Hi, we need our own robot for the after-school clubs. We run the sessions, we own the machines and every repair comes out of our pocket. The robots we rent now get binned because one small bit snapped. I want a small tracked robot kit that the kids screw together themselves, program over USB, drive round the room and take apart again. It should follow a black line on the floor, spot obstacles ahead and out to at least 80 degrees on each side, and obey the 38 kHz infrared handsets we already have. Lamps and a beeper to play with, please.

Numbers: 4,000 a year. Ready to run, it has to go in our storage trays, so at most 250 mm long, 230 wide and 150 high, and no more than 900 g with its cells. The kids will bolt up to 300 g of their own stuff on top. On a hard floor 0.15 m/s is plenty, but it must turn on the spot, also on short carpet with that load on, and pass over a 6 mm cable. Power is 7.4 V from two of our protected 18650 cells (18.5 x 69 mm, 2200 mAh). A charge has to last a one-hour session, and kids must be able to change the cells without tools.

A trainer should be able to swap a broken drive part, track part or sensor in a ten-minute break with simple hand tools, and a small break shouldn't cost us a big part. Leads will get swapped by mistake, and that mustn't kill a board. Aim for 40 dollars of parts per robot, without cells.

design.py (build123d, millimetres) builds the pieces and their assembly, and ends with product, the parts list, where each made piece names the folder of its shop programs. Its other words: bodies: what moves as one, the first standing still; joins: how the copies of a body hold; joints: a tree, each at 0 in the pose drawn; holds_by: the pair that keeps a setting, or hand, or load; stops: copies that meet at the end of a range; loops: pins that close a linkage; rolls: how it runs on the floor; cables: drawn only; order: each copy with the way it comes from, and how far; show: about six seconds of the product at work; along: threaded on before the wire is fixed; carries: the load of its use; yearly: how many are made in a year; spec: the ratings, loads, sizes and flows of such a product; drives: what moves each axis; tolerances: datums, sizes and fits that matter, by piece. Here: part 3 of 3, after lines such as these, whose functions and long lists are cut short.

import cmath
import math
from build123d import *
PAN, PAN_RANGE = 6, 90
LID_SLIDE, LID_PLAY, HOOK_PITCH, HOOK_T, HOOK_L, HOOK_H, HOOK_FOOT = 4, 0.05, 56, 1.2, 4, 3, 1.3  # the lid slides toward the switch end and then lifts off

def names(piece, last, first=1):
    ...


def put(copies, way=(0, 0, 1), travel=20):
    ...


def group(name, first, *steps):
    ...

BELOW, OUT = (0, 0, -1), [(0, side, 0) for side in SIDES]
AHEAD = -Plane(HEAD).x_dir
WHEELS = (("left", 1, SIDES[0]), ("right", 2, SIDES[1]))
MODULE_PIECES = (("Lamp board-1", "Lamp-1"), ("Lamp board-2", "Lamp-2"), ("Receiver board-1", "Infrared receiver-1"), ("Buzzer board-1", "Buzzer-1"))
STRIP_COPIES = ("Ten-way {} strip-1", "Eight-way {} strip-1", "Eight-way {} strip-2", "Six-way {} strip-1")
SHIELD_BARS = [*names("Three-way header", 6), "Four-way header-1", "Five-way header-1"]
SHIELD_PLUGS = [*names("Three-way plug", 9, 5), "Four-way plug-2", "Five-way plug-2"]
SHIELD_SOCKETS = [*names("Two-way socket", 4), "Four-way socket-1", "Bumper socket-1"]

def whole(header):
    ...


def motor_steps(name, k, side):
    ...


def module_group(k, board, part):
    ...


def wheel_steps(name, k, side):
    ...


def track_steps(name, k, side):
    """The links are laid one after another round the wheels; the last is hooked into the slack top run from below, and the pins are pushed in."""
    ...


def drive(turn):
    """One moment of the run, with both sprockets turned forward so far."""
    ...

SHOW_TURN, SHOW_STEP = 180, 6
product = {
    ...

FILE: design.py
    "order": [
        {"put": ["Lower deck-1"]},
        group("motor bracket", "Motor bracket-1", put(names("Bracket nut", 4), BELOW), put(names("Motor nut", 2), OUT[1], 10), put(names("Motor nut", 4, 3), OUT[0], 10)),
        group("idler bracket", "Idler bracket-1", put(names("Bracket nut", 8, 5), BELOW)),
        put("@motor bracket", BELOW, 35), put("@idler bracket", BELOW, 35), put(names("Bracket screw", 8)),
        *[step for wheel in WHEELS for step in motor_steps(*wheel)],
        *[group(f"{name} idler face", f"Idler tyre-{k}", put(f"Idler disc-{k}", OUT[k - 1])) for name, k, _ in WHEELS],
        *[step for wheel in WHEELS for step in wheel_steps(*wheel)],
        put(names("Board spacer", 10, 9)),
        group("line module", "Line board-1", put(names("Line nut", 2)), put(names("Line sensor", 3), BELOW), put(whole("Line header-1")), put("Five-way plug-1", (1, 0, 0), 12)),
        put("@line module"), put(names("Line screw", 2), BELOW),
        put(names("Deck post", 6)), put(names("Deck screw", 6), BELOW),
        *[module_group(k, *pieces) for k, pieces in enumerate(MODULE_PIECES, 1)],
        group("upper deck", "Upper deck-1",
              put(["Servo case-1", "Servo output-1"], travel=25), put(names("Servo screw", 2)), put(names("Servo nut", 2), BELOW),
              put(names("Board spacer", 8)), *[put(f"@module {k}") for k in range(1, 5)], put(names("Module screw", 8)), put(names("Module nut", 8), BELOW),
              put(names("Board post", 4)), put(names("Post screw", 4), BELOW),
              put(["Battery case-1", "Switch knob-1", *names("Cell spring", 2), *names("Cell plate", 2)]), put(names("Box screw", 2), travel=25), put(names("Box nut", 2), BELOW)),
        put("@upper deck", travel=30), put(names("Deck screw", 12, 7)),
        group("controller", "Controller board-1", *[put(strip.format("socket")) for strip in STRIP_COPIES], put("Barrel socket-1"), put("USB socket-1")),
        put("@controller"), put(names("Controller screw", 4)),
        group("shield", "Shield board-1", *[put(strip.format("pin"), BELOW) for strip in STRIP_COPIES], put(SHIELD_SOCKETS), *[put(whole(bar)) for bar in SHIELD_BARS]),
        put("@shield"),
        group("sonar", "Sonar board-1", *[put([f"Sonar can-{k}", f"Sonar mesh-{k}"], AHEAD) for k in (1, 2)], put(whole("Sonar header-1"), -AHEAD)),
        group("head", "Sonar bracket-1", put("Servo horn-1"), put(names("Horn screw", 2)), put(names("Horn nut", 2), BELOW),
              put("@sonar", -AHEAD), put(names("Sonar screw", 4), AHEAD), put(names("Sonar nut", 4), -AHEAD)),
        put("@head"), put("Spline screw-1", travel=35),
        *[step for wheel in WHEELS for step in track_steps(*wheel)],
        put(["Four-way plug-1", *SHIELD_PLUGS, *names("Motor plug", 2)]),
        put(names("Cell", 2), travel=25), {"put": ["Battery lid-1"], "path": [(0, -LID_SLIDE, 0), (0, 0, 20)]}, put("Barrel plug-1", OUT[0], 15),
    ],
    "show": [
        {"move": {"sonar pan": PAN_RANGE - PAN - 10}, "seconds": 0.6},
        {"move": {"sonar pan": 10 - PAN_RANGE - PAN}, "seconds": 1.1},
        {"move": {"sonar pan": -PAN}, "seconds": 0.5},
        {"light": True, "seconds": 0.3},
        *[drive(turn) for turn in (*range(SHOW_STEP, SHOW_TURN, SHOW_STEP), *range(SHOW_TURN, -1, -SHOW_STEP))],
    ],
    "spec": {"size": (225, 200, None), "grams": 750, "volts": 7.4},
}
